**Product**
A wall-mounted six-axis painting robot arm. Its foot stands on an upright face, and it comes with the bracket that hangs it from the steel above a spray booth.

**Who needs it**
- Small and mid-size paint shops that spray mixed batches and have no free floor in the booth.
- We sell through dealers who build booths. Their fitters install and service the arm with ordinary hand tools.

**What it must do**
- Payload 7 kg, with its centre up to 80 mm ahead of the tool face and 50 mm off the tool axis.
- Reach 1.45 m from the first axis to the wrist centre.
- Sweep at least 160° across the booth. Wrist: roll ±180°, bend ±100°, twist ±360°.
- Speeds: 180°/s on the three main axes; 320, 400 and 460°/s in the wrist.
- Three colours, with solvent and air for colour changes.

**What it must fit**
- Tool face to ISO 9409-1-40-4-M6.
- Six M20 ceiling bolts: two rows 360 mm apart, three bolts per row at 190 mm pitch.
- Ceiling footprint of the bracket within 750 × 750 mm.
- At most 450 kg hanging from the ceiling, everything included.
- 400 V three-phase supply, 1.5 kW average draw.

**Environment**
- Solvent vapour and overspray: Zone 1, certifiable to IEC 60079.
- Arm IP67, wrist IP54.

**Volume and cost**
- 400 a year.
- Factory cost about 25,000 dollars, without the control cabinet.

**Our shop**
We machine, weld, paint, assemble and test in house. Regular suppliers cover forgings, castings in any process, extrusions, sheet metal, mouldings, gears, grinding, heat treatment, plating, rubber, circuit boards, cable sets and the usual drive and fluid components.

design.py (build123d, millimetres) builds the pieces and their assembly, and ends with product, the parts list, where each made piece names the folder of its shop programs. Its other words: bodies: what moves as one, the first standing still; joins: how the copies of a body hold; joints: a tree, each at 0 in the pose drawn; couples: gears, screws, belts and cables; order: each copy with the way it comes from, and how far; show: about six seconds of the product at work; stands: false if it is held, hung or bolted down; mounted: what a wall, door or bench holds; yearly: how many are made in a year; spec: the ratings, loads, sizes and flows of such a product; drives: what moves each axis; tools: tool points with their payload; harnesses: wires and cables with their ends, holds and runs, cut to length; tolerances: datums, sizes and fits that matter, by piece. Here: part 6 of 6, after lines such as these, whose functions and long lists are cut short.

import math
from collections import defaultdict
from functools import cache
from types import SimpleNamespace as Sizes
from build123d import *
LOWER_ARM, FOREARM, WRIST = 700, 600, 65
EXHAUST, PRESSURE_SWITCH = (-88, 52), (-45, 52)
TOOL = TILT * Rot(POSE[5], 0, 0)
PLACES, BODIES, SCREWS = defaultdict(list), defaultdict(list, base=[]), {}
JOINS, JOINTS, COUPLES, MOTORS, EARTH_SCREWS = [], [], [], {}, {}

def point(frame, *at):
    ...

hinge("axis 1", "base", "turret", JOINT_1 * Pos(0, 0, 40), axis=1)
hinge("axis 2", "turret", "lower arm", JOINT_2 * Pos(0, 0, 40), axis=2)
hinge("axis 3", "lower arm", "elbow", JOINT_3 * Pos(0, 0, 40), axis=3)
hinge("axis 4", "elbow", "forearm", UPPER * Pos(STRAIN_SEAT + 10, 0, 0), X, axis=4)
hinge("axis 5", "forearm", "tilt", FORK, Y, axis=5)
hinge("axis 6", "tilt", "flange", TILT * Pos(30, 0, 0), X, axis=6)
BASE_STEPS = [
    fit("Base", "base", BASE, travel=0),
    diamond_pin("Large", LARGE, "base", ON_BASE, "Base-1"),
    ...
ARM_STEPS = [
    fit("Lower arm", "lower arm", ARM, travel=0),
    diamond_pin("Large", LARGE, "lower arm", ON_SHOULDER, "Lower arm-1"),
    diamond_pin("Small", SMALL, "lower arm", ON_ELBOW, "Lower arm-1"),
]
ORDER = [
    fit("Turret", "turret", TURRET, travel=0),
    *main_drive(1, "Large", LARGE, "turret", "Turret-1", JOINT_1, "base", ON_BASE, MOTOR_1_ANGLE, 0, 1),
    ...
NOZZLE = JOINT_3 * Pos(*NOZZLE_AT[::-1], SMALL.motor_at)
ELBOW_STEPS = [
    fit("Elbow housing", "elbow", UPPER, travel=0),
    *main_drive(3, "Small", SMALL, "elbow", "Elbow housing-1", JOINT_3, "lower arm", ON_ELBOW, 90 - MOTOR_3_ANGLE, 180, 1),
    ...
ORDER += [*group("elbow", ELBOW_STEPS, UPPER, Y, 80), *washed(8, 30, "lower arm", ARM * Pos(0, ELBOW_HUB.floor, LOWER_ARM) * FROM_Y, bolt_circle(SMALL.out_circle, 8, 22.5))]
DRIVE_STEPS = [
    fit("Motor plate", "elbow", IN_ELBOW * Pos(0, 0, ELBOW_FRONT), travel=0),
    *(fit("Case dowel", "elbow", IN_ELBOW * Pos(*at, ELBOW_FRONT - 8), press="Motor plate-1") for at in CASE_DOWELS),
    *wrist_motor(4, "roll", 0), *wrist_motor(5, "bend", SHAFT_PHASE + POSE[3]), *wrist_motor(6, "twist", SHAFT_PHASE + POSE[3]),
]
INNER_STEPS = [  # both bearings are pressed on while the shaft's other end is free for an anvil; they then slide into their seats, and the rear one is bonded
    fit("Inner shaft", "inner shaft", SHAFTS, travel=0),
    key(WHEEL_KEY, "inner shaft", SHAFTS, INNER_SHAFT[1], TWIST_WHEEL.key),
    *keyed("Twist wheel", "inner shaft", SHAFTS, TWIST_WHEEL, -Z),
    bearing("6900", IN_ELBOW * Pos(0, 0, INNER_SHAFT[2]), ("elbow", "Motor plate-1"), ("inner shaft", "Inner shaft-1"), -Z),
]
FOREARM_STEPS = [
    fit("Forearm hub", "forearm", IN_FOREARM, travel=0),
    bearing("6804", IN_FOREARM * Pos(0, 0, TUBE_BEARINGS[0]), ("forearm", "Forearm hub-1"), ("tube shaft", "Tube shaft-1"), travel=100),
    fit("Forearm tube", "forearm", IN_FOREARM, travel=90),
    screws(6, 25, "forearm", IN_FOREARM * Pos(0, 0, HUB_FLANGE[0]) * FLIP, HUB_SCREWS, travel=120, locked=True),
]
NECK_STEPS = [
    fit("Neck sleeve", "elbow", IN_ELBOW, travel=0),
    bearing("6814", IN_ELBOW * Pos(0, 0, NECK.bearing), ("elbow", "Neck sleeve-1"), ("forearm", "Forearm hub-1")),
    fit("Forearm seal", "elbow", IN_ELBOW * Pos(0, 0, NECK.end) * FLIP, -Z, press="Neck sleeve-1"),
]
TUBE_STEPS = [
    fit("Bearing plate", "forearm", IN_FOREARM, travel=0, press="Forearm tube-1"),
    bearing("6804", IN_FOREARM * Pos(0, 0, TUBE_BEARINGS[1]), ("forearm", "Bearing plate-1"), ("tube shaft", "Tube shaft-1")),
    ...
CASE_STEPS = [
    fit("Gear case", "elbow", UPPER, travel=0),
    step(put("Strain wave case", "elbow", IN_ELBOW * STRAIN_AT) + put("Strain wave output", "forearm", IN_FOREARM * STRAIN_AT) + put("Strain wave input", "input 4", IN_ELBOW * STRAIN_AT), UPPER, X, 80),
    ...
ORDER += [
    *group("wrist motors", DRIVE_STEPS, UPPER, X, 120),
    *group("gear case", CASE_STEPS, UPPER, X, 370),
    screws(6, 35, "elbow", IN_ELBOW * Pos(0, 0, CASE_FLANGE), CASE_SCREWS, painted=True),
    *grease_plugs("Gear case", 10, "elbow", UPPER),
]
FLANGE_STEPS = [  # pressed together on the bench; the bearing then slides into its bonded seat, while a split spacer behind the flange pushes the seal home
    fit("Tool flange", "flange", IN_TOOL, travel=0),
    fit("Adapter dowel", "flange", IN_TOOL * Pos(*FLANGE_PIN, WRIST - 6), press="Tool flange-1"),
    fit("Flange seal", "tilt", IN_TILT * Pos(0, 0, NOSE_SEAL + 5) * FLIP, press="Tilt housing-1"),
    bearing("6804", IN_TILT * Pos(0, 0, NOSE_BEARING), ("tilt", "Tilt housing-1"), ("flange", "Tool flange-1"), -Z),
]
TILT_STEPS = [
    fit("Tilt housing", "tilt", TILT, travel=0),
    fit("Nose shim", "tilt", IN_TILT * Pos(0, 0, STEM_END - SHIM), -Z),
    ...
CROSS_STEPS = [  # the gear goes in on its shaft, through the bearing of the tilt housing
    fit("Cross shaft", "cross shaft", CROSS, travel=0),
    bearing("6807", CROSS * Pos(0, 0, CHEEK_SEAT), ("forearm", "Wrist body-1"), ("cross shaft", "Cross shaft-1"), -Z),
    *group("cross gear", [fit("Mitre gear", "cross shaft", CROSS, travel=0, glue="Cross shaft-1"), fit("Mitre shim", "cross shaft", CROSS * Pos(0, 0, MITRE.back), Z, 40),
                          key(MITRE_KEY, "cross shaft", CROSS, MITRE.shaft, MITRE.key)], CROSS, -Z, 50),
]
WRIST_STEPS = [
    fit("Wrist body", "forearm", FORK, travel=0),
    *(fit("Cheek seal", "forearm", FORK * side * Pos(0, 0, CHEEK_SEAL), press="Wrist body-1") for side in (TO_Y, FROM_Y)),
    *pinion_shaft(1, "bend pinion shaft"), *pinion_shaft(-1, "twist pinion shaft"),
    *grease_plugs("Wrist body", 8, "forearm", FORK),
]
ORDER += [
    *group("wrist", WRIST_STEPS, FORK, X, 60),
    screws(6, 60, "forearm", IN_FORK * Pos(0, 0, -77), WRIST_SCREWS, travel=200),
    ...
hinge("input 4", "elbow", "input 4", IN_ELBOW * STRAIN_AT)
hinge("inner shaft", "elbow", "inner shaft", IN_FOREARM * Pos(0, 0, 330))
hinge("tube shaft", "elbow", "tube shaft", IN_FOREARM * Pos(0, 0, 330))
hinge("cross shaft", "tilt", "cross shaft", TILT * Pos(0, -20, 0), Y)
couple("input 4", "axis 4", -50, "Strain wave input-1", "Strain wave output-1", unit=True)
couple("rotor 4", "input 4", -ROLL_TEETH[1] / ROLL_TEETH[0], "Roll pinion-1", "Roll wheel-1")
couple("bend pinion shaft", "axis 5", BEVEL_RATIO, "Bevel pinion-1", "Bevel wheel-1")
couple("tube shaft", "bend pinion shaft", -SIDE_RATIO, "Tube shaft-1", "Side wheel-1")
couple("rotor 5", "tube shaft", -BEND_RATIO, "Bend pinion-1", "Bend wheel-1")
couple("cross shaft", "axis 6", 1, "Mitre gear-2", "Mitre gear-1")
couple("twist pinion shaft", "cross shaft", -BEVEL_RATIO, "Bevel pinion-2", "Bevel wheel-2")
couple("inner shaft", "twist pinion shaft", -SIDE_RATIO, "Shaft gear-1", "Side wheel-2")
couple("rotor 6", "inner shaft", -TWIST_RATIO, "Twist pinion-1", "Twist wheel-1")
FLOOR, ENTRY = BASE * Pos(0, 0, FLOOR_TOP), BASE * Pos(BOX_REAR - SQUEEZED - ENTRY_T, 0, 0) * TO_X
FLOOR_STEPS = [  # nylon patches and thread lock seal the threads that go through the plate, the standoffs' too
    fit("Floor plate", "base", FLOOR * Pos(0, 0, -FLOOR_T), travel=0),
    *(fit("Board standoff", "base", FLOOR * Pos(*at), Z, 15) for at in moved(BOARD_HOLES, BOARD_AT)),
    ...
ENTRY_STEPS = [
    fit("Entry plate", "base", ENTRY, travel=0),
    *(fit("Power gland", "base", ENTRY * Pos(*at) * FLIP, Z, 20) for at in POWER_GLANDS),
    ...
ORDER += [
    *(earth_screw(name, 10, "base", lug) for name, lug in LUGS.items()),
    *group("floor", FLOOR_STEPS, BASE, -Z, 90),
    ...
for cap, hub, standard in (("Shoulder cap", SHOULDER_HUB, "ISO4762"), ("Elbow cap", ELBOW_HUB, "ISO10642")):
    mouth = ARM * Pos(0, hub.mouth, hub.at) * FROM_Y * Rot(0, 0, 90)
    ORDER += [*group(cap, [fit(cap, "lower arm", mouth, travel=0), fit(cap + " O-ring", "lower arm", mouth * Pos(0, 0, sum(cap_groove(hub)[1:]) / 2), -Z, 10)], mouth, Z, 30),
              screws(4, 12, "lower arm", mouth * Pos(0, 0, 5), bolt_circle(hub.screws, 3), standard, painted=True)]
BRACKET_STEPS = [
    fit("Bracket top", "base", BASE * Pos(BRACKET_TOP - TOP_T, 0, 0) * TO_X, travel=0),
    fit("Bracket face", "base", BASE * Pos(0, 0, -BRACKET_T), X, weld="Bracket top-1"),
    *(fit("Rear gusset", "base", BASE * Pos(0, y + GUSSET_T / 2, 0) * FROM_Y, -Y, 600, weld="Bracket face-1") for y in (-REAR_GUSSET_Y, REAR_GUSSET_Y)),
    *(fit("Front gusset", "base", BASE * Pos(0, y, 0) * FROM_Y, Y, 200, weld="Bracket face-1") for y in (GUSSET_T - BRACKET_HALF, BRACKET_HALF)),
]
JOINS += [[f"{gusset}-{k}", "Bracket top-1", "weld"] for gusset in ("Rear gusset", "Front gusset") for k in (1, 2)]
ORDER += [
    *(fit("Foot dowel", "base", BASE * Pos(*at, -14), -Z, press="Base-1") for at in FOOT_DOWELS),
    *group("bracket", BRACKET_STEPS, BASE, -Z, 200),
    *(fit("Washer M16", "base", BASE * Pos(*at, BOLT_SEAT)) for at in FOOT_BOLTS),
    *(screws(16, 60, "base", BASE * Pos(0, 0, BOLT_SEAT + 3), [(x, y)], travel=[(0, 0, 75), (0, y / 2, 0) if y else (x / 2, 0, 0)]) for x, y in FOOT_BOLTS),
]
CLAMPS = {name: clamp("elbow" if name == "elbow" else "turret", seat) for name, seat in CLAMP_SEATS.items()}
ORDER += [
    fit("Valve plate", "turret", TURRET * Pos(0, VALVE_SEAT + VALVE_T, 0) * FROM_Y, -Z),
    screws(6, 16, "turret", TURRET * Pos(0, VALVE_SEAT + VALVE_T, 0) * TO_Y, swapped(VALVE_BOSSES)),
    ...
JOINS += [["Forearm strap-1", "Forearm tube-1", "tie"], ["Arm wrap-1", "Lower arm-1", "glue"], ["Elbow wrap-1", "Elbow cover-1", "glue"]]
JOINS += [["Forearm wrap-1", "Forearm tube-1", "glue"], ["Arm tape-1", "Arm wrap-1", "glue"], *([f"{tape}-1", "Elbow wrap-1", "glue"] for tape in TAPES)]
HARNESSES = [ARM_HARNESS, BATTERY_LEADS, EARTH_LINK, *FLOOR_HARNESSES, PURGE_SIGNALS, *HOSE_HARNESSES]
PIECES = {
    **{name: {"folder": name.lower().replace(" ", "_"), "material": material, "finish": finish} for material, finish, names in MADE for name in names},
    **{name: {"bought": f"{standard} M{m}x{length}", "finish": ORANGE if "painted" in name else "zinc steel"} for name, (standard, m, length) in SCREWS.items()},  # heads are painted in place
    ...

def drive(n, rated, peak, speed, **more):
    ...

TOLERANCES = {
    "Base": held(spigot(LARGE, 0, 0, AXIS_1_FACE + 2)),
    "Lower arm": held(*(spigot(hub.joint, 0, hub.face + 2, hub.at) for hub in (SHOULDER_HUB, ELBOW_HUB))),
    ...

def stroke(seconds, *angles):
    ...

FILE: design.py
product = {
    "name": "Wall-mounted six-axis painting robot arm",
    "yearly": 400,
    "pieces": PIECES,
    "bodies": dict(BODIES),
    # Dowels are m6 in H7 with retaining compound, and screwed faces without a gasket get anaerobic flange sealant; neither is drawn
    "joins": JOINS,
    "joints": JOINTS,
    "couples": COUPLES,
    # Motor torque x ratio x efficiency: 7.2 x 147 x 0.8, 2.4 x 109.7 x 0.8, 0.64 x 28.7 x 0.85; axis 4 is held to its reducer's rating, axis 6 to that of its mitre gears. The controller limits the peak of axis 5.
    "drives": [drive(1, 840, 2450, 180), drive(2, 840, 2450, 180), drive(3, 210, 630, 180), drive(4, 25, 56, 320),
               drive(5, 15.6, 37, 400, **{"with": "axis 4"}), drive(6, 6, 15, 460, **{"with": "axis 5"})],
    "tools": [{"on": "Tool flange-1", "at": point(TOOL, WRIST, 0, 0), "payload_kg": 7}],
    "harnesses": HARNESSES,
    "order": ORDER,
    "tolerances": TOLERANCES,
    "show": [stroke(0.9, -23, -4, -5, -22, -7, 16), stroke(1.3, 22, -7, 2, 24, 8, -6), stroke(0.6, 22, -22, -8, 18, 29, 8), stroke(1.3, -22, -18, -15, -23, 1, 41),
             stroke(1, 5, -34, -4, 45, 116, 40), stroke(0.9, 0, -12, 8, 6, 14, 6), stroke(0.4, 0, 0, 0, 0, 0, 0)],
    "stands": False,
    "mounted": ["Bracket top-1"],
    # IP67 is the arm's rating, the wrist's is IP54; paint and gun air run in hoses and bought valves only, so the purge is the one flow listed
    "spec": {"grams": 403000, "volts": 400, "watts": 1500, "ip": 67, "mates": [["Tool flange-1", "PCD 40"]],
             "flows": [{"of": "air", "bar": 0.02, "in": point(NOZZLE, 0, 0, 8), "out": point(ENTRY, *EXHAUST, -5), "bore": 3}]},
}
